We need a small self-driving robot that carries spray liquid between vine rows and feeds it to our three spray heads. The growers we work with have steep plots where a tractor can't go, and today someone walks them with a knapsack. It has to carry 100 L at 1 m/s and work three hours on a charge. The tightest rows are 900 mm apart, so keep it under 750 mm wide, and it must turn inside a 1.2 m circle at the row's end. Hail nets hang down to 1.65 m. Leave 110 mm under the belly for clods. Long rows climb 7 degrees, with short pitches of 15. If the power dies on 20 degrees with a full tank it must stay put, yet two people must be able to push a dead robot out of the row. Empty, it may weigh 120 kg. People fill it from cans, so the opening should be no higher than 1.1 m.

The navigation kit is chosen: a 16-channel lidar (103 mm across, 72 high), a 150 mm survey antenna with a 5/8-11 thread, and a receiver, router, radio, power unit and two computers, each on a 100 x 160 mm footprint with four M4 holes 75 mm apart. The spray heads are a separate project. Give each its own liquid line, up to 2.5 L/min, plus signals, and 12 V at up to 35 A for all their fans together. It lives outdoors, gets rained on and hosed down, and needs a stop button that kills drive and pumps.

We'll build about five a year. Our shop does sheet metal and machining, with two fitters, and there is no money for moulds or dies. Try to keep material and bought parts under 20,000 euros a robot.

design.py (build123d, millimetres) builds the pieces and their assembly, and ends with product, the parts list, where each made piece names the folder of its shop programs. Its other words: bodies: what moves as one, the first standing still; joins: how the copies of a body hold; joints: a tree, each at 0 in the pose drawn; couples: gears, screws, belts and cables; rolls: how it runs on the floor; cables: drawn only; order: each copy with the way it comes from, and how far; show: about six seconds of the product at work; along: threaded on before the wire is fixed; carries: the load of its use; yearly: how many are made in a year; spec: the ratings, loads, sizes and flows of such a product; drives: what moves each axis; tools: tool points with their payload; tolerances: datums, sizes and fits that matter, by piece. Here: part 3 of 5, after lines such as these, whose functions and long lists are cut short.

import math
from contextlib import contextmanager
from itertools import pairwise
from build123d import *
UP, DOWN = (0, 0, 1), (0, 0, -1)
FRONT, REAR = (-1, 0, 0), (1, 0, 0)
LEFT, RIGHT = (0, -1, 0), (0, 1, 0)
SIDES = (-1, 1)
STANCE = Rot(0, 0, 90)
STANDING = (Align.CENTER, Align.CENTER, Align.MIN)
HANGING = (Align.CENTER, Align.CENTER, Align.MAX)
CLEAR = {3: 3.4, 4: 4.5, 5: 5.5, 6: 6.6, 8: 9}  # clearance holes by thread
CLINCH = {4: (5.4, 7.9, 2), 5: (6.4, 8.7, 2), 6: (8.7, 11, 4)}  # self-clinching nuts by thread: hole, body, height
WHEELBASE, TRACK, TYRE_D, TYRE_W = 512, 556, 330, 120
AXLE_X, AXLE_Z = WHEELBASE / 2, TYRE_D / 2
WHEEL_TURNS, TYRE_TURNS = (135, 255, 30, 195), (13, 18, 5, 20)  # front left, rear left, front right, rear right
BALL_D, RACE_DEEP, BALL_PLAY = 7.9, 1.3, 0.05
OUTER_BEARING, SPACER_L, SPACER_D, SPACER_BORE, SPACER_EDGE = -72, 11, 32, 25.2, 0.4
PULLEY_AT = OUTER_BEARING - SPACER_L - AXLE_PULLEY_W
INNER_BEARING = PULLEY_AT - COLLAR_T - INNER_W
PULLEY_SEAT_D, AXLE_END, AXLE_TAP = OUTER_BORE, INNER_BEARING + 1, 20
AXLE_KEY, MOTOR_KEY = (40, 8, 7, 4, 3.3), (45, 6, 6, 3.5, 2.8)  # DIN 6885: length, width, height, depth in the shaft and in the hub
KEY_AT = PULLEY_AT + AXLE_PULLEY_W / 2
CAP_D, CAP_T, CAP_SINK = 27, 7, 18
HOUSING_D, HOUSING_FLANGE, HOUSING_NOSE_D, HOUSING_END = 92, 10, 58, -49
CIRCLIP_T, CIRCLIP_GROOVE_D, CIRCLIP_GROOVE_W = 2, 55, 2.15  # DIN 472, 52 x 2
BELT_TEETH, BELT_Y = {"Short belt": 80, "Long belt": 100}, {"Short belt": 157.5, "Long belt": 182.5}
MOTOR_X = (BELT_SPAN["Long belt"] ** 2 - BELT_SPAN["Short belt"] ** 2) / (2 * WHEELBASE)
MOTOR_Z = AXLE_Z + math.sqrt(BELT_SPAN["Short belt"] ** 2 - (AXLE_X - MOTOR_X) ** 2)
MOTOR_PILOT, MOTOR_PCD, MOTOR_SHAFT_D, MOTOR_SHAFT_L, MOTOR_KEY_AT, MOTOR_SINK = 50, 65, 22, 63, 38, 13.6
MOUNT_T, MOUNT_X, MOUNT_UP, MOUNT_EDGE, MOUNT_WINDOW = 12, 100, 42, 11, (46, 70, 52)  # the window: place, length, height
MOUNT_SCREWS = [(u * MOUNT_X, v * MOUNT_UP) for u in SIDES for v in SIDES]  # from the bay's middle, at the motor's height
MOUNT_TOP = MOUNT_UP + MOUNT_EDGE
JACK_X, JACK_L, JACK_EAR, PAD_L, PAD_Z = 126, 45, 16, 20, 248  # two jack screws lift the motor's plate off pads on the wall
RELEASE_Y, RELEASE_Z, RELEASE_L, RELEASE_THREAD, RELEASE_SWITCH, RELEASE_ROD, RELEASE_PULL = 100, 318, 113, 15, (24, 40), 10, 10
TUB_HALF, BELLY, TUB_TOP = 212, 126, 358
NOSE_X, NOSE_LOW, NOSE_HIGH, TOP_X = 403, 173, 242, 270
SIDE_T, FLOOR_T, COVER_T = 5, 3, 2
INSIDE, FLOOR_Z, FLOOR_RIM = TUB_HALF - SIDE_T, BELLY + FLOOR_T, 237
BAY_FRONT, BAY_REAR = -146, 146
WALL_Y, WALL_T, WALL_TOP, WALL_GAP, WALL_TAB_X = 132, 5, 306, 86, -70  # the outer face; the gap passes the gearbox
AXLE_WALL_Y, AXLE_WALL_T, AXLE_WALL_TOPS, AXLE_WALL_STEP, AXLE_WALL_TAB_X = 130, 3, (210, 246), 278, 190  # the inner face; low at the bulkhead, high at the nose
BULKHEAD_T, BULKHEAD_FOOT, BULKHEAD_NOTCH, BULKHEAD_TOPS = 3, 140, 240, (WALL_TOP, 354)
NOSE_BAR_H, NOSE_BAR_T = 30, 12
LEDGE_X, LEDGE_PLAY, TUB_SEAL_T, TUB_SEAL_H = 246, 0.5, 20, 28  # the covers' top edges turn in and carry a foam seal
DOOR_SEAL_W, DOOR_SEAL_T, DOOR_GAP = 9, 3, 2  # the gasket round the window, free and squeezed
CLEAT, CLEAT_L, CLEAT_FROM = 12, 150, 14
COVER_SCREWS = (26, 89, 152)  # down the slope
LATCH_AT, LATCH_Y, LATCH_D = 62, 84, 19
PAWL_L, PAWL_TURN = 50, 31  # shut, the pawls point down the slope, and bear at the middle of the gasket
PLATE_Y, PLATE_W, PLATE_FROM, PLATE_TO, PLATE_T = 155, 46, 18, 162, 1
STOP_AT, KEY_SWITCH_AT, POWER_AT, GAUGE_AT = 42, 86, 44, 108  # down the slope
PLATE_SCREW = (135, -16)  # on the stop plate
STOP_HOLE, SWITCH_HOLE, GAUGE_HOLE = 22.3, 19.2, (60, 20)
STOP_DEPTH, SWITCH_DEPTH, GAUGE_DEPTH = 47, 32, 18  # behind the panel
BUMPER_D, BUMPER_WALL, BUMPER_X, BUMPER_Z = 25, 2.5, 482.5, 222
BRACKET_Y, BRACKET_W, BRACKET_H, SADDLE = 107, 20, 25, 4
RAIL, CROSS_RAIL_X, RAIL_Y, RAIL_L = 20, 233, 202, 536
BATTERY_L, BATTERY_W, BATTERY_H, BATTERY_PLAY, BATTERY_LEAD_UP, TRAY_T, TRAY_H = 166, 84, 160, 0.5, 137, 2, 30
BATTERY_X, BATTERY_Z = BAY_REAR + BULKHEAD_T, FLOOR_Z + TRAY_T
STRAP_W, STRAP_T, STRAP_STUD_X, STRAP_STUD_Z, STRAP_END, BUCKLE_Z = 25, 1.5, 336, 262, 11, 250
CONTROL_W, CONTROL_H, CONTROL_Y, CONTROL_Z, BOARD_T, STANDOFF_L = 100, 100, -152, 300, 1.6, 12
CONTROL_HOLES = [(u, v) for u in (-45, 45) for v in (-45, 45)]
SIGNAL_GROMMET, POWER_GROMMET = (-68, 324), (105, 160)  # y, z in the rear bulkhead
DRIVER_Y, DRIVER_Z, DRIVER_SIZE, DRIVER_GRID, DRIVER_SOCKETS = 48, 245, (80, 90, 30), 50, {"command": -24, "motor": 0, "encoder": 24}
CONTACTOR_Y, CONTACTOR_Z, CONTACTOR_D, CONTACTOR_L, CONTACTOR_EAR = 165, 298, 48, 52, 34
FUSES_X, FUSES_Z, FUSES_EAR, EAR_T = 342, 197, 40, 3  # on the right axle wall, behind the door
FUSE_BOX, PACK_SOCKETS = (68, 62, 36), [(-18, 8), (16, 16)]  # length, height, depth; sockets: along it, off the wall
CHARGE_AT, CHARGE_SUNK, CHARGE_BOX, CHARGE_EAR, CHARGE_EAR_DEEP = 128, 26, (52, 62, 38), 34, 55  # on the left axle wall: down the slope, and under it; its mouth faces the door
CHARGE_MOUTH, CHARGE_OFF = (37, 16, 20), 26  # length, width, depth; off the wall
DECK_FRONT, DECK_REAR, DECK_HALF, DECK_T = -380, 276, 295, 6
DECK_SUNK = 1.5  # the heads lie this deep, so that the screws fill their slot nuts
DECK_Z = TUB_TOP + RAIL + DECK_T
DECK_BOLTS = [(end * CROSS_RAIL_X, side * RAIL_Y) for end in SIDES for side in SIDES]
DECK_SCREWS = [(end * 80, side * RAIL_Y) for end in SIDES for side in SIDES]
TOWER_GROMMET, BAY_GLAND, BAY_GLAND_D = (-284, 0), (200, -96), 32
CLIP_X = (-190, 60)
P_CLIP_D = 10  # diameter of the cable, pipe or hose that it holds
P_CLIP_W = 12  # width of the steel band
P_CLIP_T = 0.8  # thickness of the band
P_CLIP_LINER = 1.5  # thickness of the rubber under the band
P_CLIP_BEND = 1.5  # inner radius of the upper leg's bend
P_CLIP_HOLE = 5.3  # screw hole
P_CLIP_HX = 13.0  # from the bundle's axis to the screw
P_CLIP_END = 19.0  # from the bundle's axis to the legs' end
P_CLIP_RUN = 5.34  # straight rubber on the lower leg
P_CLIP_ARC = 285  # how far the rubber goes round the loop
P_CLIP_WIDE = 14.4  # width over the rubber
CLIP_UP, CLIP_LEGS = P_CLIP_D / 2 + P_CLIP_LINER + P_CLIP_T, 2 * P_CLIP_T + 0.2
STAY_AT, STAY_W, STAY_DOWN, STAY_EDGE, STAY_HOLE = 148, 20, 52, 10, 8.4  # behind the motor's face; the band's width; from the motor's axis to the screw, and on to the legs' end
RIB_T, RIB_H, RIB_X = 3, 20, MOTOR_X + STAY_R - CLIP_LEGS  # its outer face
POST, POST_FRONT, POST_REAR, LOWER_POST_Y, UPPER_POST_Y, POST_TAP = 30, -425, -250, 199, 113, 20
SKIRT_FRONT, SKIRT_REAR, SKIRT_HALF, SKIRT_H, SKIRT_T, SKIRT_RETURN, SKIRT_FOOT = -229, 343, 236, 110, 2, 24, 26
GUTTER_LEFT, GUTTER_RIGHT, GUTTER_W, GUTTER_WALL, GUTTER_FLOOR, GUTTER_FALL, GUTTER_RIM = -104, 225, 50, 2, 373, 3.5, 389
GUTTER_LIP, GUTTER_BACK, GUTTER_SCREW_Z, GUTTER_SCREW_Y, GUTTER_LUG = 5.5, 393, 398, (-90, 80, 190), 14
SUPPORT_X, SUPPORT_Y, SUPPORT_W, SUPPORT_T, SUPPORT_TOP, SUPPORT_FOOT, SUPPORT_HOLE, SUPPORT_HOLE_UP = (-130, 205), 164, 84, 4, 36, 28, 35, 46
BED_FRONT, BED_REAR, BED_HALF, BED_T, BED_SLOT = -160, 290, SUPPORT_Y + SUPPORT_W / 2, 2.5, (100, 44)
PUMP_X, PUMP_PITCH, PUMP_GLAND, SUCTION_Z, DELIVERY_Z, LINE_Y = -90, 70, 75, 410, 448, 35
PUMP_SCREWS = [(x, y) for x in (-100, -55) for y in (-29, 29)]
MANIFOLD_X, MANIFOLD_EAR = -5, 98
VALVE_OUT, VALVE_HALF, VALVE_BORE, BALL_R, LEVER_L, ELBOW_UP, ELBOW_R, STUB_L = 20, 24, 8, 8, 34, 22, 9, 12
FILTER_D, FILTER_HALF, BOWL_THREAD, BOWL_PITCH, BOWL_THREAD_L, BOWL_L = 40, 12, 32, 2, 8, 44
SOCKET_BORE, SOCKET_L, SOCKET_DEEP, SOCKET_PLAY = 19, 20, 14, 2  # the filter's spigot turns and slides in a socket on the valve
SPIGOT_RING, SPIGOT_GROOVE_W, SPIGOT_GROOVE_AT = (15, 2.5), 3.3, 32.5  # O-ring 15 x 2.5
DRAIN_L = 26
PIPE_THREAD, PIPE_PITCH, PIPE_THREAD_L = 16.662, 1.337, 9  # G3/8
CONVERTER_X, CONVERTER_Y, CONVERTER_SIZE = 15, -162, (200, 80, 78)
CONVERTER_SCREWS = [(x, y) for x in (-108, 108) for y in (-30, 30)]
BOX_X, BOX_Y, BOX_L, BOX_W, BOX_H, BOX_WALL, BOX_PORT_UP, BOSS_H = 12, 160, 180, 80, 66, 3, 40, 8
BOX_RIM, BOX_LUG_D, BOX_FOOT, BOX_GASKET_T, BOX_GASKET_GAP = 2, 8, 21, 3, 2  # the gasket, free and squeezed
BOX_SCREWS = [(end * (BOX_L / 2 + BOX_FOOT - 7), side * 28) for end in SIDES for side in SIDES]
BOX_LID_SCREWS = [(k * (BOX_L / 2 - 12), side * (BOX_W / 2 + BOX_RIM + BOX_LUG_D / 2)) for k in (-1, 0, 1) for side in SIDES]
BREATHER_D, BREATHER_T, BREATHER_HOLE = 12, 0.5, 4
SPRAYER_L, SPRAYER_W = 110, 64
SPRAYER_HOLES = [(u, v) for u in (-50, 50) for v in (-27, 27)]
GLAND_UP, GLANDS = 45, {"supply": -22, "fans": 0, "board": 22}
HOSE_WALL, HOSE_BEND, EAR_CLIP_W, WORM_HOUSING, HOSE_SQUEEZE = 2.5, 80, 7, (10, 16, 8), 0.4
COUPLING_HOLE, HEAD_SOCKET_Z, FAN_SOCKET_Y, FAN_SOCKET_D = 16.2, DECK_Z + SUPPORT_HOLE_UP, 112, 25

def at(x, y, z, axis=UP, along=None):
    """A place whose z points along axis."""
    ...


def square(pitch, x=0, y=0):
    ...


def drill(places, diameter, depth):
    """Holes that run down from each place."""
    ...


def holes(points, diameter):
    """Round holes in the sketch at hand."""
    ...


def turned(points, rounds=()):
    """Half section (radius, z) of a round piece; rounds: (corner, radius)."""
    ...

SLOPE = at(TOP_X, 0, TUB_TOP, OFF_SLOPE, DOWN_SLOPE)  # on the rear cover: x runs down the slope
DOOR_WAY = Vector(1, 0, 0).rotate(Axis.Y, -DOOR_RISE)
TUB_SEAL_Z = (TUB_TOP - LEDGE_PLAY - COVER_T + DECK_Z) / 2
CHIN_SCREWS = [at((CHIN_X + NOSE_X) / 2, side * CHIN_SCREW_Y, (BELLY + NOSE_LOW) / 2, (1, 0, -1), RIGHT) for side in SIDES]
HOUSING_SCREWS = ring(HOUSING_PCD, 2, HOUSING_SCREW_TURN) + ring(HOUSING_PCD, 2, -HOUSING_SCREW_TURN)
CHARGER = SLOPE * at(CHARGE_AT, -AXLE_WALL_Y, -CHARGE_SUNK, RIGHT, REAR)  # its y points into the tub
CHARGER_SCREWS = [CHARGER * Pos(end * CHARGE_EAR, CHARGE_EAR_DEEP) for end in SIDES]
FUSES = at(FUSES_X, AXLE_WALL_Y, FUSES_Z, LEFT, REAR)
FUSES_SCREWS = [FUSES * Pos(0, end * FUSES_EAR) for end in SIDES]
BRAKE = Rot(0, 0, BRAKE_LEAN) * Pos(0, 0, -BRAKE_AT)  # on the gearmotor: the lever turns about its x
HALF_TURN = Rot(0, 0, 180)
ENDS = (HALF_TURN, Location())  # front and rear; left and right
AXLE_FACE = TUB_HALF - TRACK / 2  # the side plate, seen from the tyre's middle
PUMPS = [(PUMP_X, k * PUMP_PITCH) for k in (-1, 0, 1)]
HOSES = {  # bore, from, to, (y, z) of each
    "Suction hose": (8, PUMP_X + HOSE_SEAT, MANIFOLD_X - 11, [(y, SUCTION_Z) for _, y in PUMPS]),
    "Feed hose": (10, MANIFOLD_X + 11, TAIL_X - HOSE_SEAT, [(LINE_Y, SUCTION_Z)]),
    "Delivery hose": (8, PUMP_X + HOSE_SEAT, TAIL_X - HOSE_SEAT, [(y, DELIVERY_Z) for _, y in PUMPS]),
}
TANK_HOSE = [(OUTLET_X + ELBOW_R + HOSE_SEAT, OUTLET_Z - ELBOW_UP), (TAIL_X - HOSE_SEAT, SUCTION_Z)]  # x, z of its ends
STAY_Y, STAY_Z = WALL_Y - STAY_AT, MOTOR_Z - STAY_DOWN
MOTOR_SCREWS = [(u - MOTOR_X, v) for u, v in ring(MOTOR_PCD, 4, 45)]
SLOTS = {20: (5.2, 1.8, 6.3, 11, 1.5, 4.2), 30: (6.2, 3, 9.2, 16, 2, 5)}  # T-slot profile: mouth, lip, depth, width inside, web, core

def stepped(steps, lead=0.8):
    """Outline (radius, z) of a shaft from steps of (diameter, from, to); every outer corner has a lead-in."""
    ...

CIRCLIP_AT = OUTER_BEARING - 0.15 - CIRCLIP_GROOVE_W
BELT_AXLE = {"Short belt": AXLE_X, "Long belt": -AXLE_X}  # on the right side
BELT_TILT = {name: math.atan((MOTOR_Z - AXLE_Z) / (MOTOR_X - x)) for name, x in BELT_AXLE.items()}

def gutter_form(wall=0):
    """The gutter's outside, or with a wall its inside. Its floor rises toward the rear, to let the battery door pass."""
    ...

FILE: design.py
def make_gutter():
    # Hangs under valve, filter and couplings, and falls to its open right end, outside the tub
    with BuildPart() as gutter:
        add(gutter_form())
        add(gutter_form(GUTTER_WALL), mode=Mode.SUBTRACT)
        with Locations((0, SKIRT_HALF - SKIRT_FOOT - 2, DECK_Z - 1)):  # the spout passes under the side skirt's foot
            Box(GUTTER_W, SKIRT_FOOT, GUTTER_RIM, align=(Align.MIN,) * 3, mode=Mode.SUBTRACT)
        with BuildSketch(Plane.YZ):  # the back lies on the rear skirt
            with Locations((GUTTER_LEFT, GUTTER_RIM)):
                Rectangle(BED_HALF - GUTTER_LEFT, GUTTER_BACK - GUTTER_RIM, align=(Align.MIN, Align.MIN))
            with Locations(*[(y, GUTTER_SCREW_Z) for y in GUTTER_SCREW_Y]):
                Circle(GUTTER_LUG / 2)
                Circle(CLEAR[4] / 2, mode=Mode.SUBTRACT)
        extrude(amount=GUTTER_WALL)
    return gutter.part


def box_ring(out):
    """From the board box's inside to so far beyond its wall."""
    with BuildSketch() as band:
        RectangleRounded(BOX_L + 2 * out, BOX_W + 2 * out, 6 + out)
        RectangleRounded(BOX_L - 2 * BOX_WALL, BOX_W - 2 * BOX_WALL, 6 - BOX_WALL, mode=Mode.SUBTRACT)
    return band.sketch


BOX_PORTS = [at(end * BOX_L / 2, 0, BOX_PORT_UP, (end, 0, 0), (0, end, 0)) for end in SIDES]
BREATHER = at(0, BOX_WALL - BOX_W / 2, BOX_PORT_UP, RIGHT)

def make_board_box():
    # Sealed: no screw hole reaches its inside, and the lid stops on the lugs when the gasket is squeezed by a third
    with BuildPart() as box:
        with BuildSketch():
            RectangleRounded(BOX_L + 2 * BOX_FOOT, BOX_W, 6)
            holes(BOX_SCREWS, CLEAR[4])
        extrude(amount=BOX_WALL)
        extrude(box_ring(0), amount=BOX_H)
        extrude(Plane.XY.offset(BOX_H) * box_ring(BOX_RIM), amount=-BOX_WALL)
        with Locations(*[(x, y - math.copysign(BOX_RIM, y), BOX_H) for x, y in BOX_LID_SCREWS]):
            Box(BOX_LUG_D, BOX_LUG_D + 2 * BOX_RIM, 10, align=HANGING)
        with Locations(*[(x, y, BOX_H) for x, y in BOX_LID_SCREWS]):
            Cylinder(BOX_LUG_D / 2 - 0.5, BOX_GASKET_GAP, align=STANDING)
        with Locations(*SPRAYER_HOLES):
            Cylinder(3.5, BOX_WALL + BOSS_H, align=STANDING)
        drill([(x, y, BOX_WALL + BOSS_H) for x, y in SPRAYER_HOLES], 2.3, BOSS_H + 0.5)
        drill([(x, y, BOX_H + BOX_GASKET_GAP) for x, y in BOX_LID_SCREWS], 2.3, BOX_GASKET_GAP + 10)
        drill(BOX_PORTS, BAY_GLAND_D + 0.4, BOX_WALL)
        drill([BREATHER], BREATHER_HOLE, BOX_WALL)
    return box.part


def make_box_gasket():
    with BuildPart() as gasket:
        extrude(box_ring(BOX_RIM), amount=BOX_GASKET_T)
    return gasket.part


def make_board_box_lid():
    with BuildPart() as lid:
        with BuildSketch():
            RectangleRounded(BOX_L + 2 * BOX_RIM, BOX_W + 2 * (BOX_RIM + BOX_LUG_D), 6)
            holes(BOX_LID_SCREWS, CLEAR[3])
        extrude(amount=SKIRT_T)
    return lid.part


def make_sprayer_board():
    with BuildPart() as board:
        with BuildSketch():
            Rectangle(SPRAYER_L, SPRAYER_W)
            holes(SPRAYER_HOLES, 3.2)
        extrude(amount=BOARD_T)
    return board.part


def barbs(places, hose, length=20):
    """Hose tails with their bores, standing on each place."""
    r = hose / 2
    with Locations(*places):
        Cylinder(r, length, align=STANDING)
        with Locations((0, 0, length - 6), (0, 0, length - 12)):
            Cone(r + 0.7, r - 0.1, 6, align=STANDING)
    drill([place * Pos(0, 0, length) for place in places], hose - 2.5, length + 10)


def make_pump():
    # Diaphragm pump; x = 0 is the face of its head
    with BuildPart() as pump:
        with Locations((-62, 0)):
            Box(104, 67, BOX_WALL, align=STANDING)
            Box(104, 24, 30, align=STANDING)
        with Locations((-20, 0, 12)):
            Box(40, 56, 64, align=STANDING)
        fillet(pump.edges().filter_by(Axis.X).group_by(Axis.Z)[-1], 10)
        with Locations((-40, 0, 36)):
            Cylinder(22, 76, rotation=(0, -90, 0), align=STANDING)
        with Locations((-PUMP_GLAND, 0, 52)):  # the lead's gland
            Cylinder(5, 8, align=STANDING)
        barbs([at(0, 0, z - DECK_Z, REAR) for z in (SUCTION_Z, DELIVERY_Z)], 8)
        drill([at(-6, 0, (SUCTION_Z + DELIVERY_Z) / 2 - DECK_Z, REAR)], 46, 8)  # the diaphragm's chamber
        drill([(x, y, BOX_WALL) for x, y in PUMP_SCREWS], CLEAR[4], BOX_WALL)
    return pump.part


def make_manifold():
    up = SUCTION_Z - DECK_Z
    with BuildPart() as manifold:
        Box(16, 2 * MANIFOLD_EAR + 16, BOX_WALL, align=STANDING)
        Box(6, 2 * PUMP_PITCH + 20, up, align=STANDING)
        with Locations((0, 0, up)):
            Cylinder(10, 2 * PUMP_PITCH + 30, rotation=(90, 0, 0))
        barbs([at(-8, y, up, FRONT) for _, y in PUMPS], 8)
        barbs([at(8, LINE_Y, up, REAR)], 10)
        with Locations((0, 0, up)):
            Cylinder(6, 2 * PUMP_PITCH + 20, rotation=(90, 0, 0), mode=Mode.SUBTRACT)
        drill([(0, side * MANIFOLD_EAR, BOX_WALL) for side in SIDES], CLEAR[4], BOX_WALL)
    return manifold.part


def bulkhead_tail():
    """From the middle of valve or filter down through the rear skirt: a shoulder, an M16 stub and a hose tail."""
    with BuildPart() as tail:
        Cylinder(11, VALVE_OUT, align=HANGING)
        Cylinder(8, VALVE_OUT + STUB_L, align=HANGING)
        barbs([at(0, 0, -VALVE_OUT - STUB_L, DOWN)], 10)
    return tail.part


def make_filter():
    """The head of a bowl filter."""
    reach = 2 * LINE_Y - VALVE_HALF - SOCKET_L + SOCKET_DEEP - SOCKET_PLAY
    groove = SPIGOT_GROOVE_AT - SPIGOT_GROOVE_W / 2
    with BuildPart() as head:
        add(bulkhead_tail())
        Cylinder(FILTER_D / 2, 2 * FILTER_HALF)
        Cylinder(BOWL_THREAD / 2, FILTER_HALF + BOWL_THREAD_L, align=STANDING)
        spigot = stepped([(SOCKET_BORE - 0.1, 0, groove), (SPIGOT_RING[0], groove, groove + SPIGOT_GROOVE_W), (SOCKET_BORE - 0.1, groove + SPIGOT_GROOVE_W, reach)], 0.3)
        with Locations(at(0, 0, 0, FRONT)):
            add(revolve(turned([(0, 0), *spigot, (0, reach)]), axis=Axis.Z, mode=Mode.PRIVATE))
        drill([at(-reach, 0, 0, FRONT)], VALVE_BORE, reach)
        drill([(0, 0, FILTER_HALF + BOWL_THREAD_L)], BOWL_THREAD - 6, FILTER_HALF + BOWL_THREAD_L + VALVE_BORE)
        drill([(0, 0, 0)], 7.5, VALVE_OUT + STUB_L)
    return head.part


def make_filter_ring():
    bore, cord = SPIGOT_RING
    with BuildPart() as seal:
        with Locations(at(-SPIGOT_GROOVE_AT, 0, 0, FRONT)):
            Torus((bore + cord) / 2, cord / 2)
    return seal.part


def port_fitting(hexagon):
    """A G3/8 stud that points to -z, under a hexagon of that height."""
    with BuildPart() as fitting:
        Cylinder(PIPE_THREAD / 2, PIPE_THREAD_L, align=HANGING)
        with BuildSketch():
            RegularPolygon(12, 6, major_radius=False)
        extrude(amount=hexagon)
    return fitting.part


def make_filter_socket():
    """It may come tight in the valve at any angle."""
    with BuildPart() as socket:
        add(port_fitting(SOCKET_L))
        drill([(0, 0, SOCKET_L)], VALVE_BORE, SOCKET_L + PIPE_THREAD_L)
        drill([(0, 0, SOCKET_L)], SOCKET_BORE, SOCKET_DEEP)
        chamfer(socket.edges().filter_by(GeomType.CIRCLE).group_by(Axis.Z)[-1], 1)
    return socket.part


def make_drain_coupling():
    """It passes nothing until the drain hose is plugged in, which leads the rest of the spray liquid into a can beside the robot."""
    with BuildPart() as coupling:
        add(port_fitting(6))
        Cylinder(9, DRAIN_L, align=STANDING)
        drill([(0, 0, DRAIN_L)], VALVE_BORE, DRAIN_L + PIPE_THREAD_L)
        drill([(0, 0, DRAIN_L)], 11, 12)
    return coupling.part


def make_filter_bowl():
    with BuildPart() as bowl:
        with Locations((0, 0, FILTER_HALF)):
            Cylinder(BOWL_THREAD / 2 + 2, BOWL_L, align=STANDING)
            fillet(bowl.edges().group_by(Axis.Z)[-1], 4)
            with PolarLocations(BOWL_THREAD / 2 + 2, 8, 22.5):  # grip ribs
                Box(2, 3, BOWL_L - 10, align=STANDING)
        drill([at(0, 0, FILTER_HALF, DOWN)], BOWL_THREAD, BOWL_THREAD_L + 1)
        drill([at(0, 0, FILTER_HALF, DOWN)], BOWL_THREAD - 2, BOWL_L - 3)
    return bowl.part


def make_hose_elbow():
    """Its G3/8 thread points to -z, and its tail to +x."""
    with BuildPart() as elbow:
        Cylinder(PIPE_THREAD / 2, PIPE_THREAD_L, align=HANGING)
        with BuildSketch():
            RegularPolygon(11, 6, major_radius=False)
        extrude(amount=6)
        Box(2 * ELBOW_R, 14, ELBOW_UP + 8, align=STANDING)
        barbs([at(ELBOW_R, 0, ELBOW_UP, REAR)], 10)
        drill([(0, 0, ELBOW_UP + 4)], VALVE_BORE + 1, ELBOW_UP + 4 + PIPE_THREAD_L)
    return elbow.part


def make_valve_body():
    """Three-way ball valve: the tank's port lies opposite the stem, the filter's toward +x and the drain's toward -x."""
    with BuildPart() as body:
        add(bulkhead_tail())
        with BuildSketch(Plane.YZ):
            RegularPolygon(12, 6, major_radius=False)
        extrude(amount=VALVE_HALF, both=True)
        Cylinder(6, 16.7, align=STANDING)
        Sphere(BALL_R + 0.15, rotation=(0, 0, 90), mode=Mode.SUBTRACT)
        drill([at(VALVE_HALF, 0, 0, REAR)], VALVE_BORE, 2 * VALVE_HALF)
        drill([at(end * VALVE_HALF, 0, 0, (end, 0, 0)) for end in SIDES], PIPE_THREAD, PIPE_THREAD_L + 0.5)
        drill([(0, 0, 0)], 7.5, VALVE_OUT + STUB_L)
        drill([(0, 0, 17)], 6.2, 17)
    return body.part


def make_valve_handle():
    """The ball has an L port, which opens toward where the lever points."""
    with BuildPart() as handle:
        Sphere(BALL_R)
        Cylinder(3, 18, align=STANDING)
        drill([at(BALL_R, 0, 0, REAR)], VALVE_BORE, BALL_R + 3)
        drill([(0, 0, 3)], VALVE_BORE - 0.5, BALL_R + 3)
        with BuildSketch(Plane.XY.offset(17)):
            Circle(7)
            with Locations((LEVER_L / 2, 0)):
                SlotOverall(LEVER_L, 7)
        extrude(amount=14)
    return handle.part


def make_coupling():
    """Bulkhead quick coupling that shuts when its hose is off."""
    with BuildPart() as coupling:
        revolve(turned([(0, -STUB_L), (8, -STUB_L), (8, 0), (11, 0), (11, 4), (9, 4), (9, 16), (0, 16)]), axis=Axis.Z)
        barbs([at(0, 0, -STUB_L, DOWN)], 8)
        drill([(0, 0, 16)], 5.5, 30)
        drill([(0, 0, 16)], 11, 12)
    return coupling.part


def make_converter():
    length, width, height = CONVERTER_SIZE
    with BuildPart() as converter:
        Box(length + 30, width, BOX_WALL, align=STANDING)
        Box(length, width, height, align=STANDING)
        with Locations((0, 0, height)):
            with GridLocations(0, 10, 1, 7):
                Box(length, 6, 10, align=HANGING, mode=Mode.SUBTRACT)
        with Locations(*[(length / 2, y, GLAND_UP) for y in GLANDS.values()]):  # glands of the 24 V lead and the two 12 V leads
            Cylinder(7, 6, rotation=(0, 90, 0), align=STANDING)
        drill([(x, y, BOX_WALL) for x, y in CONVERTER_SCREWS], CLEAR[4], BOX_WALL)
    return converter.part


# Bought parts of the base

def make_battery():
    with BuildPart() as battery:
        Box(BATTERY_W, BATTERY_L, BATTERY_H, align=STANDING)
        fillet(battery.edges(), 3)
        with Locations((0, 0, BATTERY_H)):  # sunk handle
            Box(BATTERY_W - 20, 100, 26, align=HANGING, mode=Mode.SUBTRACT)
            Box(14, 100, 6, align=HANGING)
        with Locations(at(0, BATTERY_L / 2, BATTERY_LEAD_UP, RIGHT)):  # the lead's gland
            Cylinder(8, 1, align=STANDING)
    return battery.part


def make_motor_driver():
    _, height, depth = DRIVER_SIZE
    with BuildPart() as driver:
        Box(*DRIVER_SIZE, align=STANDING)
        fillet(driver.edges().filter_by(Axis.Z), 3)
        with Locations(*[(u, height / 2, depth / 2) for u in DRIVER_SOCKETS.values()], (0, -height / 2, depth / 2)):  # the supply's socket is the one below
            Box(16, 10, 14)
        drill([at(x, y, 0, DOWN) for x, y in square(DRIVER_GRID)], 4, 10)
    return driver.part


def ears(reach):
    """The foot of a bought unit, with two M5 holes along y."""
    with BuildPart() as foot:
        with BuildSketch():
            SlotCenterToCenter(2 * reach, 14, rotation=90)
            holes([(0, end * reach) for end in SIDES], CLEAR[5])
        extrude(amount=EAR_T)
    return foot.part


def make_contactor():
    with BuildPart() as contactor:
        add(ears(CONTACTOR_EAR))
        Cylinder(CONTACTOR_D / 2, CONTACTOR_L - 8, align=STANDING)
        Box(36, 18, CONTACTOR_L, align=STANDING)  # hood of the two main studs
    return contactor.part


def make_fuse_box():
    _, height, depth = FUSE_BOX
    with BuildPart() as box:
        Box(*FUSE_BOX, align=STANDING)
        fillet(box.edges().filter_by(Axis.Z), 3)
        add(ears(FUSES_EAR))
        with Locations(*[(u, height / 2, off) for u, off in PACK_SOCKETS]):  # the packs plug in here
            Box(20, 12, 16)
        with Locations((-8, 0, depth)):  # lid over the fuses
            Box(46, height - 8, 2, align=STANDING)
    return box.part


def make_charge_socket():
    """Its mouth lies at y = 0, and points to -y."""
    length, width, deep = CHARGE_MOUTH
    with BuildPart() as socket:
        Box(*CHARGE_BOX, align=(Align.CENTER, Align.MIN, Align.MIN))
        fillet(socket.edges().filter_by(Axis.Z), 3)
        with Locations(Pos(0, CHARGE_EAR_DEEP) * Rot(0, 0, 90)):
            add(ears(CHARGE_EAR))
        with Locations((0, 0, CHARGE_OFF)):
            Box(length, 2 * deep, width, mode=Mode.SUBTRACT)
    return socket.part


def make_socket_cap():
    """Its skirt is a little wider than the charge socket's mouth."""
    length, width, _ = CHARGE_MOUTH
    with BuildPart() as cap:
        with Locations((0, 0, CHARGE_OFF)):
            Box(length + 8, 3, width + 8, align=(Align.CENTER, Align.MAX, Align.CENTER))
            Box(16, 9, 3, align=(Align.CENTER, Align.MAX, Align.CENTER))  # grip
            Box(length + 1.2, 8, width + 1.2, align=(Align.CENTER, Align.MIN, Align.CENTER))
            Box(length - 4, 8, width - 4, align=(Align.CENTER, Align.MIN, Align.CENTER), mode=Mode.SUBTRACT)
    return cap.part


def make_stop_body():
    with BuildPart() as body:
        Cylinder(14.75, 8, align=STANDING)
        fillet(body.edges().group_by(Axis.Z)[-1], 1.2)
        Cylinder(11, 13, align=HANGING)
        drill([(0, 0, 8)], 18.3, 6)
    return body.part


def make_stop_head():
    with BuildPart() as head:
        with Locations((0, 0, 13)):
            Cylinder(15, 11, align=STANDING)
            fillet(head.edges().group_by(Axis.Z)[-1], 7)
            Cylinder(9, 6, align=HANGING)
    return head.part


def make_stop_contacts():
    """The contact blocks, with the collar that screws onto the button from behind the panel."""
    collar = -PLATE_T - COVER_T
    with BuildPart() as contacts:
        with Locations((0, 0, collar)):
            Cylinder(14.5, 11, align=HANGING)
        with Locations((0, 0, -14)):
            Box(29.5, 29.5, 6, align=HANGING)
            Box(20, 38, STOP_DEPTH - 14, align=HANGING)
        drill([(0, 0, collar)], 22, 11)
    return contacts.part


def panel_part(rise, depth):
    """A 19 mm threaded barrel with its bezel."""
    with BuildPart() as part:
        Cylinder(11, rise, align=STANDING)
        chamfer(part.edges().group_by(Axis.Z)[-1], 1.5)
        Cylinder(9.5, depth, align=HANGING)
    return part.part


def make_key_switch():
    with BuildPart() as switch:
        add(panel_part(5, SWITCH_DEPTH))
        with Locations((0, 0, 5)):
            Box(9, 2, 12, align=HANGING, mode=Mode.SUBTRACT)
    return switch.part


def make_power_button():
    with BuildPart() as button:
        add(panel_part(3, SWITCH_DEPTH))
        Cylinder(7, 5, align=STANDING)
    return button.part


def make_head_socket():
    with BuildPart() as socket:
        add(panel_part(10, 18))
        drill([(0, 0, 10)], 15, 8)
    return socket.part


def make_fan_socket():
    r = FAN_SOCKET_D / 2
    with BuildPart() as socket:
        revolve(turned([(0, -18), (r, -18), (r, 0), (r + 3, 0), (r + 3, 3), (r, 3), (r, 14), (0, 14)]), axis=Axis.Z)
        drill([(0, 0, 14)], FAN_SOCKET_D - 5, 11)
    return socket.part


def make_status_display():
    length, width = GAUGE_HOLE
    with BuildPart() as display:
        Box(length + 6, width + 6, 2, align=STANDING)
        Box(length - 0.6, width - 0.6, GAUGE_DEPTH, align=HANGING)
        with Locations((0, 0, -PLATE_T - COVER_T)):  # snap catches
            Box(16, width + 1, 2, align=HANGING)
        with Locations((0, 0, 2)):
            with GridLocations(14, 0, 4, 1):
                Box(9, 16, 0.6, align=HANGING, mode=Mode.SUBTRACT)
    return display.part


def make_latch_body():
    with BuildPart() as body:
        with BuildSketch():
            SlotOverall(50, 20)
            Circle(15)
        extrude(amount=5)
        fillet(body.edges().group_by(Axis.Z)[-1], 2)
        Cylinder(LATCH_D / 2, 11, align=HANGING)
        drill([(0, 0, 5)], 8.1, 16)
    return body.part


def make_latch_knob():
    with BuildPart() as knob:
        revolve(turned([(0, -21), (4, -21), (4, -13), (7, -13), (7, -11.1), (4, -11.1), (4, 5.1), (8, 5.1), (8, 12), (11, 14), (11, 25), (0, 25)], [(10, 3)]), axis=Axis.Z)
    return knob.part


def make_latch_pawl():
    """Shut, its finger presses under the cover."""
    with BuildPart() as pawl:
        with BuildSketch(Plane.XY.offset(-20)):
            RegularPolygon(6.5, 6, major_radius=False)
        extrude(amount=7)
        with Locations((0, 0, -16)):
            Box(PAWL_L + 4, 12, 3, align=(Align.MIN, Align.CENTER, Align.MIN))
            with Locations((PAWL_L, 0)):
                Box(8, 12, 16 - DOOR_GAP - 2 * COVER_T, align=STANDING)
        drill([(0, 0, -13)], 8, 7)
    return pawl.part


# Standard parts

CAP_HEADS = {3: (5.5, 2.5), 4: (7, 3), 5: (8.5, 4), 6: (10, 5), 6.35: (9.5, 4.8), 8: (13, 6)}  # head, key
WASHERS = {"Large washer M8": (24, 2, 8.4), "Thick washer M8": (23, 4, 8.4), "Thick washer M5": (15, 2, 5.3)}  # outside, thickness, bore
BUTTON_HEADS = {3: (5.7, 1.65, 2), 4: (7.6, 2.2, 2.5), 5: (9.5, 2.75, 3), 6: (10.5, 3.3, 4), 8: (14, 4.4, 5)}  # head, height, key


def socket_screw(head, key, top, deep, d, length):
    with BuildPart() as screw:
        revolve(turned([(0, -length), (d / 2 - 0.1 * d, -length), (d / 2, 0.1 * d - length), *head, (0, top)]), axis=Axis.Z)
        with BuildSketch(Plane.XY.offset(top)):
            RegularPolygon(key / 2, 6, major_radius=False)
        extrude(amount=-deep, mode=Mode.SUBTRACT)
    return screw.part


def make_cap_screw(d, length):
    head, key = CAP_HEADS[d]
    return socket_screw([(d / 2, 0), (head / 2, 0), (head / 2, 0.9 * d), (0.45 * head, d)], key, d, 0.55 * d, d, length)


def make_button_screw(d, length):
    head, high, key = BUTTON_HEADS[d]
    return socket_screw([(d / 2, 0), (head / 2, 0), (head / 2, 0.15 * high), (0.45 * head, 0.4 * high), (0.33 * head, 0.78 * high), (0.2 * head, high)], key, high, 0.6 * high, d, length)


def make_countersunk_screw(d, length):
    return socket_screw([(d / 2, -0.62 * d), (1.12 * d, 0)], 0.6 * d, 0, 0.44 * d, d, length)


def make_hexagon_bolt(d, length, flats, height):
    with BuildPart() as bolt:
        with BuildSketch():
            RegularPolygon(flats / 2, 6, major_radius=False)
        extrude(amount=height)
        Cylinder(d / 2, length, align=HANGING)
        chamfer(bolt.edges().group_by(Axis.Z)[0], 0.1 * d)
    return bolt.part


def make_tapping_screw(d, length):
    with BuildPart() as screw:
        revolve(turned([(0, -length), (0.1 * d, -length), (d / 2, 0.8 * d - length), (d / 2, 0), (0.95 * d, 0), (0.95 * d, 0.48 * d), (0.62 * d, 0.83 * d), (0, 0.83 * d)]), axis=Axis.Z)
    return screw.part


def make_pin(d, length, bore=0, align=STANDING):
    """Dowels, studs, set screws, standoffs and washers."""
    with BuildPart() as pin:
        Cylinder(d / 2, length, align=align)
        if bore:
            drill([(0, 0, length)], bore, length)
    return pin.part


def make_inner_ring(bore, diameter, width):
    """Of a deep-groove ball bearing, with its race."""
    with BuildPart() as race:
        add(make_pin(diameter, width, bore))
        with Locations((0, 0, width / 2)):
            Torus(diameter / 2 + BALL_D / 2 - RACE_DEEP, BALL_D / 2 + BALL_PLAY, mode=Mode.SUBTRACT)
    return race.part


def make_outer_ring(inner, diameter, width):
    with BuildPart() as race:
        add(make_pin(diameter, width, inner + 0.5))
        with Locations((0, 0, width / 2)):
            Torus(inner / 2 + BALL_D / 2 - RACE_DEEP, BALL_D / 2)
    return race.part


def make_nut(d, flats, height, collar=0):
    with BuildPart() as nut:
        with BuildSketch():
            RegularPolygon(flats / 2, 6, major_radius=False)
        extrude(amount=height)
        if collar:
            Cylinder(0.46 * flats, height + collar, align=STANDING)
        drill([(0, 0, height + collar)], d, height + collar)
    return nut.part


def make_clinch_nut(d):
    shank, body, height = CLINCH[d]
    with BuildPart() as nut:
        revolve(turned([(d / 2, -0.9), (shank / 2, -0.9), (shank / 2, 0), (body / 2, 0), (body / 2, height), (d / 2, height)]), axis=Axis.Z)
    return nut.part


def make_slot_nut(size):
    """M5; its shoulders lie on z = 0, and the slot runs along x."""
    length, near, wide, thick, edge, neck, rib = {20: (11.5, 4, 8, 3.7, 2.4, 4.8, 0.8), 30: (17, 6, 10.6, 5, 3.2, 5.9, 0.9)}[size]
    half = [(wide / 2 - thick + edge, -thick), (wide / 2, -edge), (wide / 2, 0), (neck / 2, 0), (neck / 2, rib)]
    with BuildPart() as nut:
        with BuildSketch(Plane.YZ.offset(-near)):
            Polygon(*half, *((-y, z) for y, z in half[::-1]), align=None)
        extrude(amount=length)
        drill([(0, 0, rib)], 5, thick + rib)
    return nut.part


def make_circlip():
    outer = CIRCLIP_GROOVE_D / 2
    with BuildPart() as clip:
        with BuildSketch():
            Circle(outer)
            with Locations((0, -0.9)):
                Circle(outer - 3.8, mode=Mode.SUBTRACT)
            with Locations(*[(side * 6.6, -22.8) for side in SIDES]):
                Circle(2.9)
                Circle(1.25, mode=Mode.SUBTRACT)
            Rectangle(7.6, 2 * outer, align=(Align.CENTER, Align.MAX), mode=Mode.SUBTRACT)
        extrude(amount=CIRCLIP_T)
    return clip.part


def make_p_clip_band():
    r, b = P_CLIP_D / 2 + P_CLIP_LINER + P_CLIP_T / 2, P_CLIP_BEND + P_CLIP_T / 2  # to the middle of the band: the loop, the upper leg's bend
    zl, zu = r + P_CLIP_T / 2, 1.5 * P_CLIP_T + 0.2
    fall = math.asin((zl - zu - b) / (r + b))
    xb = (r + b) * math.cos(fall)
    deg = math.degrees(fall)
    with BuildPart() as band:
        with BuildLine(Plane.XZ) as path:
            Line((P_CLIP_END, P_CLIP_T / 2), (0, P_CLIP_T / 2))
            CenterArc((0, zl), r, -90, -270 - deg)
            CenterArc((xb, zu + b), b, 180 - deg, 90 + deg)
            Line((xb, zu), (P_CLIP_END, zu))
        with BuildSketch(Plane(origin=(P_CLIP_END, 0, P_CLIP_T / 2), x_dir=(0, 1, 0), z_dir=(-1, 0, 0))):
            Rectangle(P_CLIP_W, P_CLIP_T)
        sweep(path=path.line)
        with Locations((P_CLIP_HX, 0)):
            Cylinder(P_CLIP_HOLE / 2, 10, mode=Mode.SUBTRACT)
        fillet(band.edges().filter_by(Axis.Z).group_by(Axis.X)[-1], 0.4 * P_CLIP_W)  # the legs' rounded ends
    return band.part


def make_p_clip_liner():
    r = P_CLIP_D / 2 + P_CLIP_LINER  # the band's inside
    zl = r + P_CLIP_T
    with BuildPart() as liner:
        with BuildSketch(Plane.YZ) as channel:  # a channel that grips the band's edges
            with Locations((0, (P_CLIP_T + P_CLIP_LINER - 0.8) / 2)):
                Rectangle(P_CLIP_WIDE, P_CLIP_T + P_CLIP_LINER + 0.8)
            with Locations((0, P_CLIP_T / 2)):
                Rectangle(P_CLIP_W + 0.1, P_CLIP_T + 0.1, mode=Mode.SUBTRACT)
            with Locations((0, -0.5)):
                Rectangle(P_CLIP_W - 4, 1.2, mode=Mode.SUBTRACT)
        extrude(amount=P_CLIP_RUN)
        revolve(channel.sketch, axis=Axis((0, 0, zl), (0, 1, 0)), revolution_arc=P_CLIP_ARC)
        split(bisect_by=Plane.XY)  # the screw presses the lips flat on the face below
    return liner.part


def make_split_gland(thread_d, flats, length, leads):
    """It grips leads that have their plugs on."""
    with BuildPart() as gland:
        with BuildSketch():
            RegularPolygon(flats / 2, 6, major_radius=False)
        extrude(amount=10)
        Cylinder(thread_d / 2, length, align=HANGING)
        for x, y, d in leads.values():
            drill([(x, y, 10)], d, 10 + length)
    return gland.part


def make_hose(name):
    bore, start, end, _ = HOSES[name]
    return make_pin(bore + 2 * HOSE_WALL, end - start, bore)


def make_tank_hose():
    # It falls all the way to the valve, in two bends that give a little
    (start, high), (end, low) = TANK_HOSE
    run = math.sqrt(HOSE_BEND**2 - (HOSE_BEND - (high - low) / 2) ** 2)
    top, middle, foot = (start + 24, high), (start + 24 + run, (high + low) / 2), (start + 24 + 2 * run, low)
    with BuildPart() as hose:
        with BuildLine(Plane.XZ) as path:
            Line((start, high), top)
            RadiusArc(top, middle, HOSE_BEND)
            RadiusArc(middle, foot, -HOSE_BEND)
            Line(foot, (end, low))
        with BuildSketch(Plane((start, 0, high), z_dir=REAR)):
            Circle(5 + HOSE_WALL)
            Circle(5, mode=Mode.SUBTRACT)
        sweep(path=path.wire())
    return hose.part


def make_hose_clip(bore, lock=(6, 6, EAR_CLIP_W)):
    """lock: the size of its ear, or of its worm's housing."""
    outside = bore + 2 * (HOSE_WALL - HOSE_SQUEEZE)
    with BuildPart() as clip:
        Cylinder(outside / 2 + 0.6, lock[2])
        with Locations((outside / 2 + lock[0] / 2 - 3, 0)):
            Box(*lock)
        Cylinder(outside / 2, lock[2], mode=Mode.SUBTRACT)
    return clip.part


GROMMETS = {"Bulkhead grommet": (40, BULKHEAD_T), "Deck grommet": (30, DECK_T)}  # hole, panel


def make_grommet(hole, panel):
    r, bore = hole / 2, 0.4 * hole
    with BuildPart() as grommet:
        revolve(turned([(bore, 2), (bore, -panel - 2), (r + 2, -panel - 2), (r + 2, -panel), (r, -panel), (r, 0), (r + 2, 0), (r + 2, 2)]), axis=Axis.Z)
    return grommet.part


def make_support_grommet():
    """Its one flange lies on the web, and its rear end stands 2 mm out of the hole."""
    r, bore = SUPPORT_HOLE / 2, 0.4 * SUPPORT_HOLE
    with BuildPart() as bush:
        revolve(turned([(bore, 2), (bore, -SUPPORT_T - 2), (r, -SUPPORT_T - 2), (r, 0), (r + 2, 0), (r + 2, 2)]), axis=Axis.Z)
    return bush.part


# Where each copy sits, in the order of the work

PLACES, BODIES, JOINS, BENCHES = {}, {"frame": []}, [], [[]]
MACHINE_SCREWS = ("Cap screw", "Button screw", "Countersunk screw", "Hexagon bolt")  # the robot shakes: they go in with thread lock, or with a nylon patch at plastics that it would crack


def in_stance(vector):
    """A point or direction of the robot, as it stands on the floor."""
    return [round(c, 4) for c in (STANCE * Pos(Vector(vector))).position]


def way_of(place, way=UP):
    """A direction of the place, in the robot's frame."""
    return [round(c, 4) for c in (place * Pos(*way)).position - place.position]


def name_copies(name, places, body="frame"):
    if name.startswith(MACHINE_SCREWS) and "," not in name:
        name += ", thread lock"
    known = PLACES.setdefault(name, [])
    copies = [f"{name}-{len(known) + k + 1}" for k in range(len(places))]
    known += [STANCE * place for place in places]
    BODIES.setdefault(body, []).extend(copies)
    return copies


def put(copies, way, travel):
    BENCHES[-1].append({"put": copies, "from": in_stance(way), "travel": travel})


def put_by(copies, moves):
    """By several straight moves, given from the place outward."""
    BENCHES[-1].append({"put": copies, "path": [in_stance(move) for move in moves]})


def fit(name, places, way=None, travel=40, body="frame", join=None):
    """Puts copies in, from the given way or along their own z; join: (how, the copies that each is joined to)."""
    places = [p if isinstance(p, Location) else Pos(*p) for p in places]
    copies, lots = name_copies(name, places, body), {}
    for copy, place in zip(copies, places):
        lots.setdefault(tuple(way or way_of(place)), []).append(copy)
        JOINS.extend([copy, other, join[0]] for other in (join[1] if join else ()))
    for direction, lot in lots.items():
        put(lot, direction, travel)
    return copies


def fit_unit(parts, place, way=None, travel=40):
    """Puts in the parts of one bought unit; parts: name and body."""
    copies = [name_copies(name, [place], body)[0] for name, body in parts.items()]
    put(copies, way or way_of(place), travel)
    return copies


def fit_by(name, place, *moves, body="frame"):
    copy = name_copies(name, [place], body)
    put_by(copy, moves)
    return copy[0]


def fit_bolts(name, washer, places, moves):
    """M8 screws with their washers, where the way in has corners; moves gives it for each place."""
    for place in places:
        fit_by(washer, place, *moves(place))
        fit_by(name, place * lift(WASHERS[washer][1]), *moves(place))


def fit_in_place(name, place, how, join=None):
    """A belt, strap, hose or band, which goes in by no straight way."""
    copy = name_copies(name, [place])
    BENCHES[-1].append({"put": copy, "in_place": how})
    JOINS.extend([copy[0], other, join[0]] for other in (join[1] if join else ()))
    return copy[0]


@contextmanager
def aside(name, way, travel, *further):
    """What is fitted within is built on the bench first, and goes in as one; further: more moves outward."""
    BENCHES.append([])
    yield
    steps = BENCHES.pop()
    BENCHES[0].append({"group": name, "steps": steps})
    if further:
        put_by(["@" + name], [Vector(way) * travel, *further])
    else:
        put(["@" + name], way, travel)


def lift(z):
    return Pos(0, 0, z)


def under(z):
    """A place at that height which looks down."""
    return at(0, 0, z, DOWN, REAR)


# Tub: the fasteners are pressed into the loose sheets; then TIG fillet welds; then each axle's two seats are bored in line; then coating, with threads and seats masked
floor = fit("Floor", [Location()])
fit("Clinch stud", [(STRAP_STUD_X, 0, BELLY)], DOWN, join=("press", floor))
fit("Clinch nut M4", [turn * place * under(-COVER_T - FLOOR_T) for turn in ENDS for place in CHIN_SCREWS], travel=15, join=("press", floor))
plates = []
for k, turn in enumerate(ENDS):
    with aside(f"side plate {k + 1}", way_of(turn, RIGHT), 40):
        plates.append(fit("Side plate", [turn * at(0, TUB_HALF, 0, LEFT, REAR)], join=("weld", floor)))
        fit("Clinch nut M6", [turn * at(end * AXLE_X + u, INSIDE, AXLE_Z + v, LEFT) for end in SIDES for u, v in HOUSING_SCREWS], travel=15, join=("press", plates[-1]))
to_tub = ("weld", floor + plates[0] + plates[1])
CONTROL = at(BAY_REAR + STANDOFF_L, CONTROL_Y, CONTROL_Z, REAR, RIGHT)
bulkheads = fit("Front bulkhead", [at(BAY_FRONT - BULKHEAD_T, 0, 0, REAR, RIGHT)], UP, 260, join=to_tub)
with aside("rear bulkhead", UP, 260):
    plate = fit("Rear bulkhead", [at(BAY_REAR, 0, 0, REAR, RIGHT)], join=to_tub)
    fit("Clinch nut M5", [at(BAY_REAR, CONTACTOR_Y, CONTACTOR_Z + end * CONTACTOR_EAR, FRONT) for end in SIDES], travel=15, join=("press", plate))
    fit("Clinch stud", [at(BATTERY_X, 0, STRAP_STUD_Z, FRONT)], REAR, join=("press", plate))
    fit("Standoff", [CONTROL * Pos(u, v, -STANDOFF_L) for u, v in CONTROL_HOLES], FRONT, join=("press", plate))
bulkheads += plate
for k, turn in enumerate(ENDS):
    with aside(f"drive wall {k + 1}", UP, 260):
        wall = fit("Drive wall", [turn * at(0, WALL_Y, 0, LEFT, REAR)], join=("weld", floor + bulkheads))
        fit("Jack pad", [turn * Pos(end * JACK_X, WALL_Y, PAD_Z) for end in SIDES], way_of(turn, RIGHT), 20, join=("weld", wall))
for k, turn in enumerate(ENDS):
    with aside(f"motor rib {k + 1}", UP, 260):
        rib = fit("Motor rib", [turn * at(RIB_X - RIB_T, 0, 0, REAR, RIGHT)], join=("weld", [*floor, "Drive wall-1", "Drive wall-2"]))
        fit("Clinch nut M5", [turn * at(RIB_X - RIB_T, STAY_Y, STAY_Z, FRONT)], travel=15, join=("press", rib))
nose_bars = fit("Nose bar", [turn * Pos(NOSE_X - COVER_T - FLOOR_T, 0, BUMPER_Z) for turn in ENDS], travel=140, join=to_tub)

for k, turn in enumerate(ENDS):
    for side, screws in zip(SIDES, (CHARGER_SCREWS, FUSES_SCREWS)):
        with aside(f"axle wall {2 * k + (side > 0) + 1}", UP, 240):
            wall = fit("Axle wall", [turn * at(0, side * (AXLE_WALL_Y + AXLE_WALL_T / 2) + AXLE_WALL_T / 2, 0, LEFT, REAR)], join=("weld", [*floor, bulkheads[k], nose_bars[k]]))
            if k:
                fit("Clinch nut M5", [place * under(-AXLE_WALL_T) for place in screws], travel=15, join=("press", wall))
            fit("Bearing boss", [turn * at(AXLE_X, side * TRACK / 2, AXLE_Z, (0, side, 0), REAR)], join=("weld", wall))
for side, plate in zip(SIDES, plates):
    fit("Cleat", [turn * SLOPE * Pos(CLEAT_FROM + CLEAT_L / 2, end * side * (INSIDE - CLEAT / 2), -COVER_T) for end, turn in zip(SIDES, ENDS)], join=("weld", plate))
fit("Battery tray", [(BATTERY_X + BATTERY_W, 0, FLOOR_Z)], UP, 260, join=("weld", floor))

# Bumper brackets
for turn in ENDS:
    fit("Bumper bracket", [turn * Pos(NOSE_X - COVER_T, side * BRACKET_Y, BUMPER_Z) for side in SIDES], way_of(turn, REAR))
    fit("Cap screw M8x30", [turn * at(NOSE_X - COVER_T - FLOOR_T - NOSE_BAR_T, side * BRACKET_Y, BUMPER_Z, FRONT) for side in SIDES])

# Drives: motor and belts of the left side are those of the right, turned half round
MOTORS, MOUNTS, LEVERS, PULLEYS, BELTS = {}, {}, {}, {}, {}
for side, name, turn in zip(SIDES, ("left", "right"), ENDS):
    face, shaft = turn * at(MOTOR_X, WALL_Y, MOTOR_Z, RIGHT, FRONT), turn * at(MOTOR_X, WALL_Y, MOTOR_Z, RIGHT, UP)
    mount, body, outward = face * Pos(MOTOR_X, 0), name + " motor", (0, side, 0)
    with aside(name + " drive", UP, 260):
        fit("Motor plate", [mount])
        jacks = [turn * Pos(end * JACK_X, WALL_Y + MOUNT_T / 2) for end in SIDES]
        fit("Thin nut M6", [jack * lift(MOTOR_Z + MOUNT_TOP) for jack in jacks], travel=20)
        fit("Hexagon bolt M6x45", [jack * lift(PAD_Z + JACK_L) for jack in jacks], travel=50)
        unit, lever = name_copies("Gearmotor", [face]) + name_copies("Gearmotor shaft", [shaft], body), name_copies("Brake lever", [face * BRAKE], name + " brake")
        put(unit + lever, (0, -side, 0), 70)
        clip = [name_copies(part, [face * lift(-STAY_AT)])[0] for part in ("Motor clip band", "Motor clip liner")]
        BENCHES[-1].append({"put": clip, "in_place": "opened"})
        JOINS.append([clip[1], unit[0], "clamp"])
        fit("Countersunk screw M6x20", [mount * Pos(u, v, MOUNT_T) for u, v in MOTOR_SCREWS], travel=70)
        fit("Key", [shaft * at(MOTOR_SHAFT_D / 2 - MOTOR_KEY[3], 0, MOTOR_KEY_AT, REAR, UP)], None, 15, body)
        for belt, y in BELT_Y.items():
            wheel = shaft * lift(y - WALL_Y)
            PULLEYS[body, belt] = fit("Motor pulley", [wheel], outward, 60, body)[0]
            fit("Set screw", [wheel * at(MOTOR_SHAFT_D / 2 + MOTOR_KEY[2] - MOTOR_KEY[3] + 6, 0, 0, REAR)], None, 30, body)
    MOTORS[body], MOUNTS[side], LEVERS[name + " brake"] = (face, unit), mount, face * BRAKE
    # The belts hang on the motor's pulleys as it is let down, and their loops are laid through the bulkheads' windows
    for belt, y in reversed(BELT_Y.items()):
        along = (math.cos(BELT_TILT[belt]), 0, math.sin(BELT_TILT[belt]))
        BELTS[body, belt] = fit_in_place(belt, turn * at((MOTOR_X + BELT_AXLE[belt]) / 2, y, (MOTOR_Z + AXLE_Z) / 2, LEFT, along), "threaded")

# Axles: each cartridge is built on the bench, and slides in from outside, through its slack belt and into the boss
WHEELS = {f"{end_name} {side_name} wheel": at(end * AXLE_X, side * TRACK / 2, AXLE_Z, (0, side, 0), REAR)
          for side, side_name in zip(SIDES, ("left", "right")) for end, end_name in zip(SIDES, ("front", "rear"))}
HUBS = {wheel: seat * Rot(0, 0, angle) for (wheel, seat), angle in zip(WHEELS.items(), WHEEL_TURNS)}
for wheel, seat in WHEELS.items():
    hub, inward = HUBS[wheel], way_of(seat, DOWN)
    with aside(wheel + " cartridge", way_of(seat), 110):
        housing = fit("Bearing housing", [seat])
        outer = fit_unit({"Bearing 2RS outer ring": "frame", "Bearing 2RS inner ring": wheel}, seat * lift(OUTER_BEARING), inward)
        fit("Circlip", [seat * lift(CIRCLIP_AT + CIRCLIP_GROOVE_W - CIRCLIP_T)], inward, join=("snap", housing))
        fit("Shaft seal", [seat * under(HOUSING_END)], way_of(seat), 20, join=("press", housing))  # packed with grease between its lips
        axle = fit("Axle", [hub], None, 130, wheel, ("press", outer[1:]))
        fit("Bearing spacer", [seat * lift(OUTER_BEARING - SPACER_L)], inward, 90, wheel)
        fit("Axle key", [hub * at(PULLEY_SEAT_D / 2 - AXLE_KEY[3], 0, KEY_AT, REAR, UP)], None, 15, wheel)
        PULLEYS[wheel] = fit("Axle pulley", [hub * lift(PULLEY_AT)], inward, 80, wheel)[0]
        fit("Thrust collar", [seat * lift(PULLEY_AT)], inward, 30, wheel)
        inner = fit_unit({"Inner bearing 2RS outer ring": "frame", "Inner bearing 2RS inner ring": wheel}, seat * lift(INNER_BEARING), inward, 20)
        fit("Axle cap", [hub * under(INNER_BEARING - CAP_T)], None, 10, wheel)
        fit("Countersunk screw M8x25", [hub * under(INNER_BEARING - CAP_T)], None, 30, wheel)
        JOINS += [[outer[0], housing[0], "press"], [inner[1], axle[0], "press"]]
    fit("Cap screw M6x20", [seat * Pos(x, y, AXLE_FACE + HOUSING_FLANGE) for x, y in HOUSING_SCREWS], travel=60)
# The jack screws lift each motor until the long belt's strand sounds 230 Hz: 2 kN in every strand, half of what the peak torque pulls through one belt. Then the plate is clamped, and the jack screws are locked
for side, mount in MOUNTS.items():
    fit_bolts("Button screw M8x20", "Thick washer M8", [mount * Pos(u, v) * under(-WALL_T) for u, v in MOUNT_SCREWS],
              lambda place: [(0, -side * 24, 0), (math.copysign(120, place.position.X) - place.position.X, 0, 0), (0, 0, 220)])
STAY_SCREWS = [turn * at(RIB_X + CLIP_LEGS, STAY_Y, STAY_Z, REAR) for turn in ENDS]  # driven through the bulkheads' windows
fit("Thick washer M5", STAY_SCREWS, travel=20)
fit("Button screw M5x10", [place * lift(WASHERS["Thick washer M5"][1]) for place in STAY_SCREWS], travel=20)

# The base's electrics
DRIVERS = {name: at(BAY_FRONT, side * DRIVER_Y, DRIVER_Z, REAR, RIGHT) for name, side in (("left", 1), ("right", -1))}  # each lies by the tail of its motor
CONTACTOR = at(BATTERY_X, CONTACTOR_Y, CONTACTOR_Z, REAR, RIGHT)
RELEASE = at(BATTERY_X, RELEASE_Y, RELEASE_Z, REAR, RIGHT)
fit("Motor driver", DRIVERS.values(), UP, 160)
fit("Button screw M4x10", [place * Pos(x, y) * under(-BULKHEAD_T) for place in DRIVERS.values() for x, y in square(DRIVER_GRID)], travel=20)
fit("Bulkhead grommet", [at(BATTERY_X, y, z, REAR) for y, z in (SIGNAL_GROMMET, POWER_GROMMET)], travel=20)
fit("Control board", [CONTROL], travel=30)
fit("Button screw M3x6", [CONTROL * Pos(u, v, BOARD_T) for u, v in CONTROL_HOLES], travel=20)
for name, place, screws in (("Contactor", CONTACTOR, [CONTACTOR * Pos(0, end * CONTACTOR_EAR) for end in SIDES]), ("Fuse box", FUSES, FUSES_SCREWS), ("Charge socket", CHARGER, CHARGER_SCREWS)):
    fit(name, [place], travel=20)
    fit("Button screw M5x10, nylon patch", [screw * lift(EAR_T) for screw in screws], travel=70)
fit("Socket cap", [CHARGER], way_of(SLOPE), 20, "socket cap")
release = fit_unit({"Release barrel": "frame", "Release knob": "brake release"}, RELEASE, travel=20)
fit("Panel nut", [RELEASE * under(-BULKHEAD_T)], travel=20)
PACKS = [BATTERY_X + (k + 0.5) * BATTERY_W for k in range(2)]
for x in PACKS:  # later, with the buckle open and its plug pulled, each pack slides back and lifts out of the rear door by its handle
    fit_by("Battery", Pos(x, 0, BATTERY_Z), (5, 0, 0), (0, 0, 240))
fit_in_place("Battery strap", Location(), "threaded")
STRAP_ENDS = [at(BAY_REAR - STRAP_T, 0, STRAP_STUD_Z, FRONT), at(STRAP_STUD_X, 0, FLOOR_Z + STRAP_T)]
fit("Panel washer", STRAP_ENDS, travel=20)
fit("Lock nut M5", [place * lift(1) for place in STRAP_ENDS], travel=20)

# Covers, switches, door, bumpers and rails
PANEL = {name: SLOPE * Pos(s, side * PLATE_Y, PLATE_T) for name, s, side in (("stop", STOP_AT, -1), ("key", KEY_SWITCH_AT, -1), ("power", POWER_AT, 1), ("display", GAUGE_AT, 1))}
LATCHES = {name: SLOPE * Pos(LATCH_AT, side * LATCH_Y, DOOR_GAP + COVER_T) * Rot(0, 0, side * 90) for side, name in zip(SIDES, ("left latch", "right latch"))}
front_cover = fit("Front cover", [HALF_TURN], FRONT, 150)
with aside("rear cover", REAR, 200):
    rear_cover, plate_screw = fit("Rear cover", [Location()]), SLOPE * Pos(0, -PLATE_Y) * Pos(*PLATE_SCREW)
    fit("Clinch nut M4", [plate_screw * under(-COVER_T)], travel=15, join=("press", rear_cover))
    for name, side in (("Stop plate", -1), ("Status plate", 1)):
        fit(name, [SLOPE * Pos(0, side * PLATE_Y)])
    fit("Button screw M4x8", [plate_screw * lift(PLATE_T)], travel=20)
    fit_unit({"Stop button": "frame", "Stop mushroom": "stop button"}, PANEL["stop"])
    fit("Stop contacts", [PANEL["stop"]], way_of(SLOPE, DOWN), 20)
    fit("Key switch", [PANEL["key"]])
    fit("Power button", [PANEL["power"]])
    fit("Panel nut", [PANEL[name] * under(-PLATE_T - COVER_T) for name in ("key", "power")], travel=35)
    fit("Status display", [PANEL["display"]], join=("snap", rear_cover))
    fit("Door seal", [SLOPE], join=("glue", rear_cover))
    with aside("door", DOOR_WAY, 40):
        fit("Door pan", [SLOPE], body="battery door")
        fit("Battery door", [SLOPE], body="battery door", join=("glue", ["Door pan-1"]))
    for side, (name, place) in zip(SIDES, LATCHES.items()):
        fit_unit({"Latch": "battery door", "Latch knob": name}, place)
        fit("Panel nut", [place * under(-2 * COVER_T)], None, 30, "battery door")
        fit("Latch pawl", [place * Rot(0, 0, -side * PAWL_TURN)], way_of(SLOPE, DOWN), 30, name)
fit("Button screw M4x8", [turn * place for turn in ENDS for place in CHIN_SCREWS], travel=20)
fit("Button screw M4x12", [turn * SLOPE * Pos(s, side * (INSIDE - CLEAT / 2)) for turn in ENDS for s in COVER_SCREWS for side in SIDES], travel=20)
BUMPER_SEAT = BUMPER_X - math.sqrt((BUMPER_D / 2 - BUMPER_WALL) ** 2 - (CAP_HEADS[6][0] / 2) ** 2)  # the heads bear inside the tube
for turn in ENDS:
    fit("Bumper", [turn * Pos(BUMPER_X, 0, BUMPER_Z)], way_of(turn, REAR))
    fit("Cap screw M6x16", [turn * at(BUMPER_SEAT, side * BRACKET_Y, BUMPER_Z, REAR) for side in SIDES], travel=45)
# For work on the drives, all that stands on the cross rails lifts off as one: their four screws, the legs' two, two plugs of the control board and the converter's lead
for end in SIDES:
    with aside(f"cross rail {end + 2}", UP, 40):
        fit("Cross rail", [at(end * CROSS_RAIL_X, -INSIDE, TUB_TOP - RAIL / 2, RIGHT, REAR)])
        for side in SIDES:
            fit("Slot nut 5", [at(end * CROSS_RAIL_X, side * RAIL_Y, TUB_TOP - SLOTS[RAIL][1], UP, (0, -side, 0))], (0, side, 0))
    fit("Button screw M5x20", [at(end * CROSS_RAIL_X, side * TUB_HALF, TUB_TOP - RAIL / 2, (0, side, 0)) for side in SIDES], travel=30)
fit("Deck rail", [(0, side * RAIL_Y, TUB_TOP + RAIL / 2) for side in SIDES])
for end in SIDES:
    fit("Slot nut 5", [(x, y, TUB_TOP + RAIL - SLOTS[RAIL][1]) for x, y in DECK_SCREWS if x * end > 0], (end, 0, 0), 210)
for name, turn, sheet in zip(("Front seal", "Rear seal"), ENDS, (front_cover, rear_cover)):
    fit(name, [turn * at(LEDGE_X + 1, 0, TUB_SEAL_Z, REAR, RIGHT)], UP, join=("glue", sheet))

# Deck
with aside("deck", UP, 60):
    fit("Deck", [lift(DECK_Z - DECK_T)])
    fit("Deck grommet", [(*TOWER_GROMMET, DECK_Z)])
    fit("Deck gland", [(*BAY_GLAND, DECK_Z)])
    fit("Deck gland nut", [Pos(*BAY_GLAND) * under(DECK_Z - DECK_T)])
    clips = [at(x, 0, DECK_Z - DECK_T, DOWN, RIGHT) for x in CLIP_X]
    for clip in clips:
        fit_unit({"P-clip band": "frame", "P-clip liner": "frame"}, clip)
    fit("Washer M5", [clip * Pos(P_CLIP_HX, 0, CLIP_LEGS) for clip in clips])
    fit("Button screw M5x8", [clip * Pos(P_CLIP_HX, 0, CLIP_LEGS + 1) for clip in clips])
fit("Countersunk screw M5x30", [(x, y, DECK_Z - DECK_SUNK) for x, y in DECK_BOLTS])
fit("Countersunk screw M5x10", [(x, y, DECK_Z - DECK_SUNK) for x, y in DECK_SCREWS])


# Tower, from the bottom up

def slot_screws(points, way):
    """Places on the posts' faces: (x, y) of the post and height."""
    return [at(x + way[0] * POST / 2, y + way[1] * POST / 2, z, way, UP) for x, y, z in points]
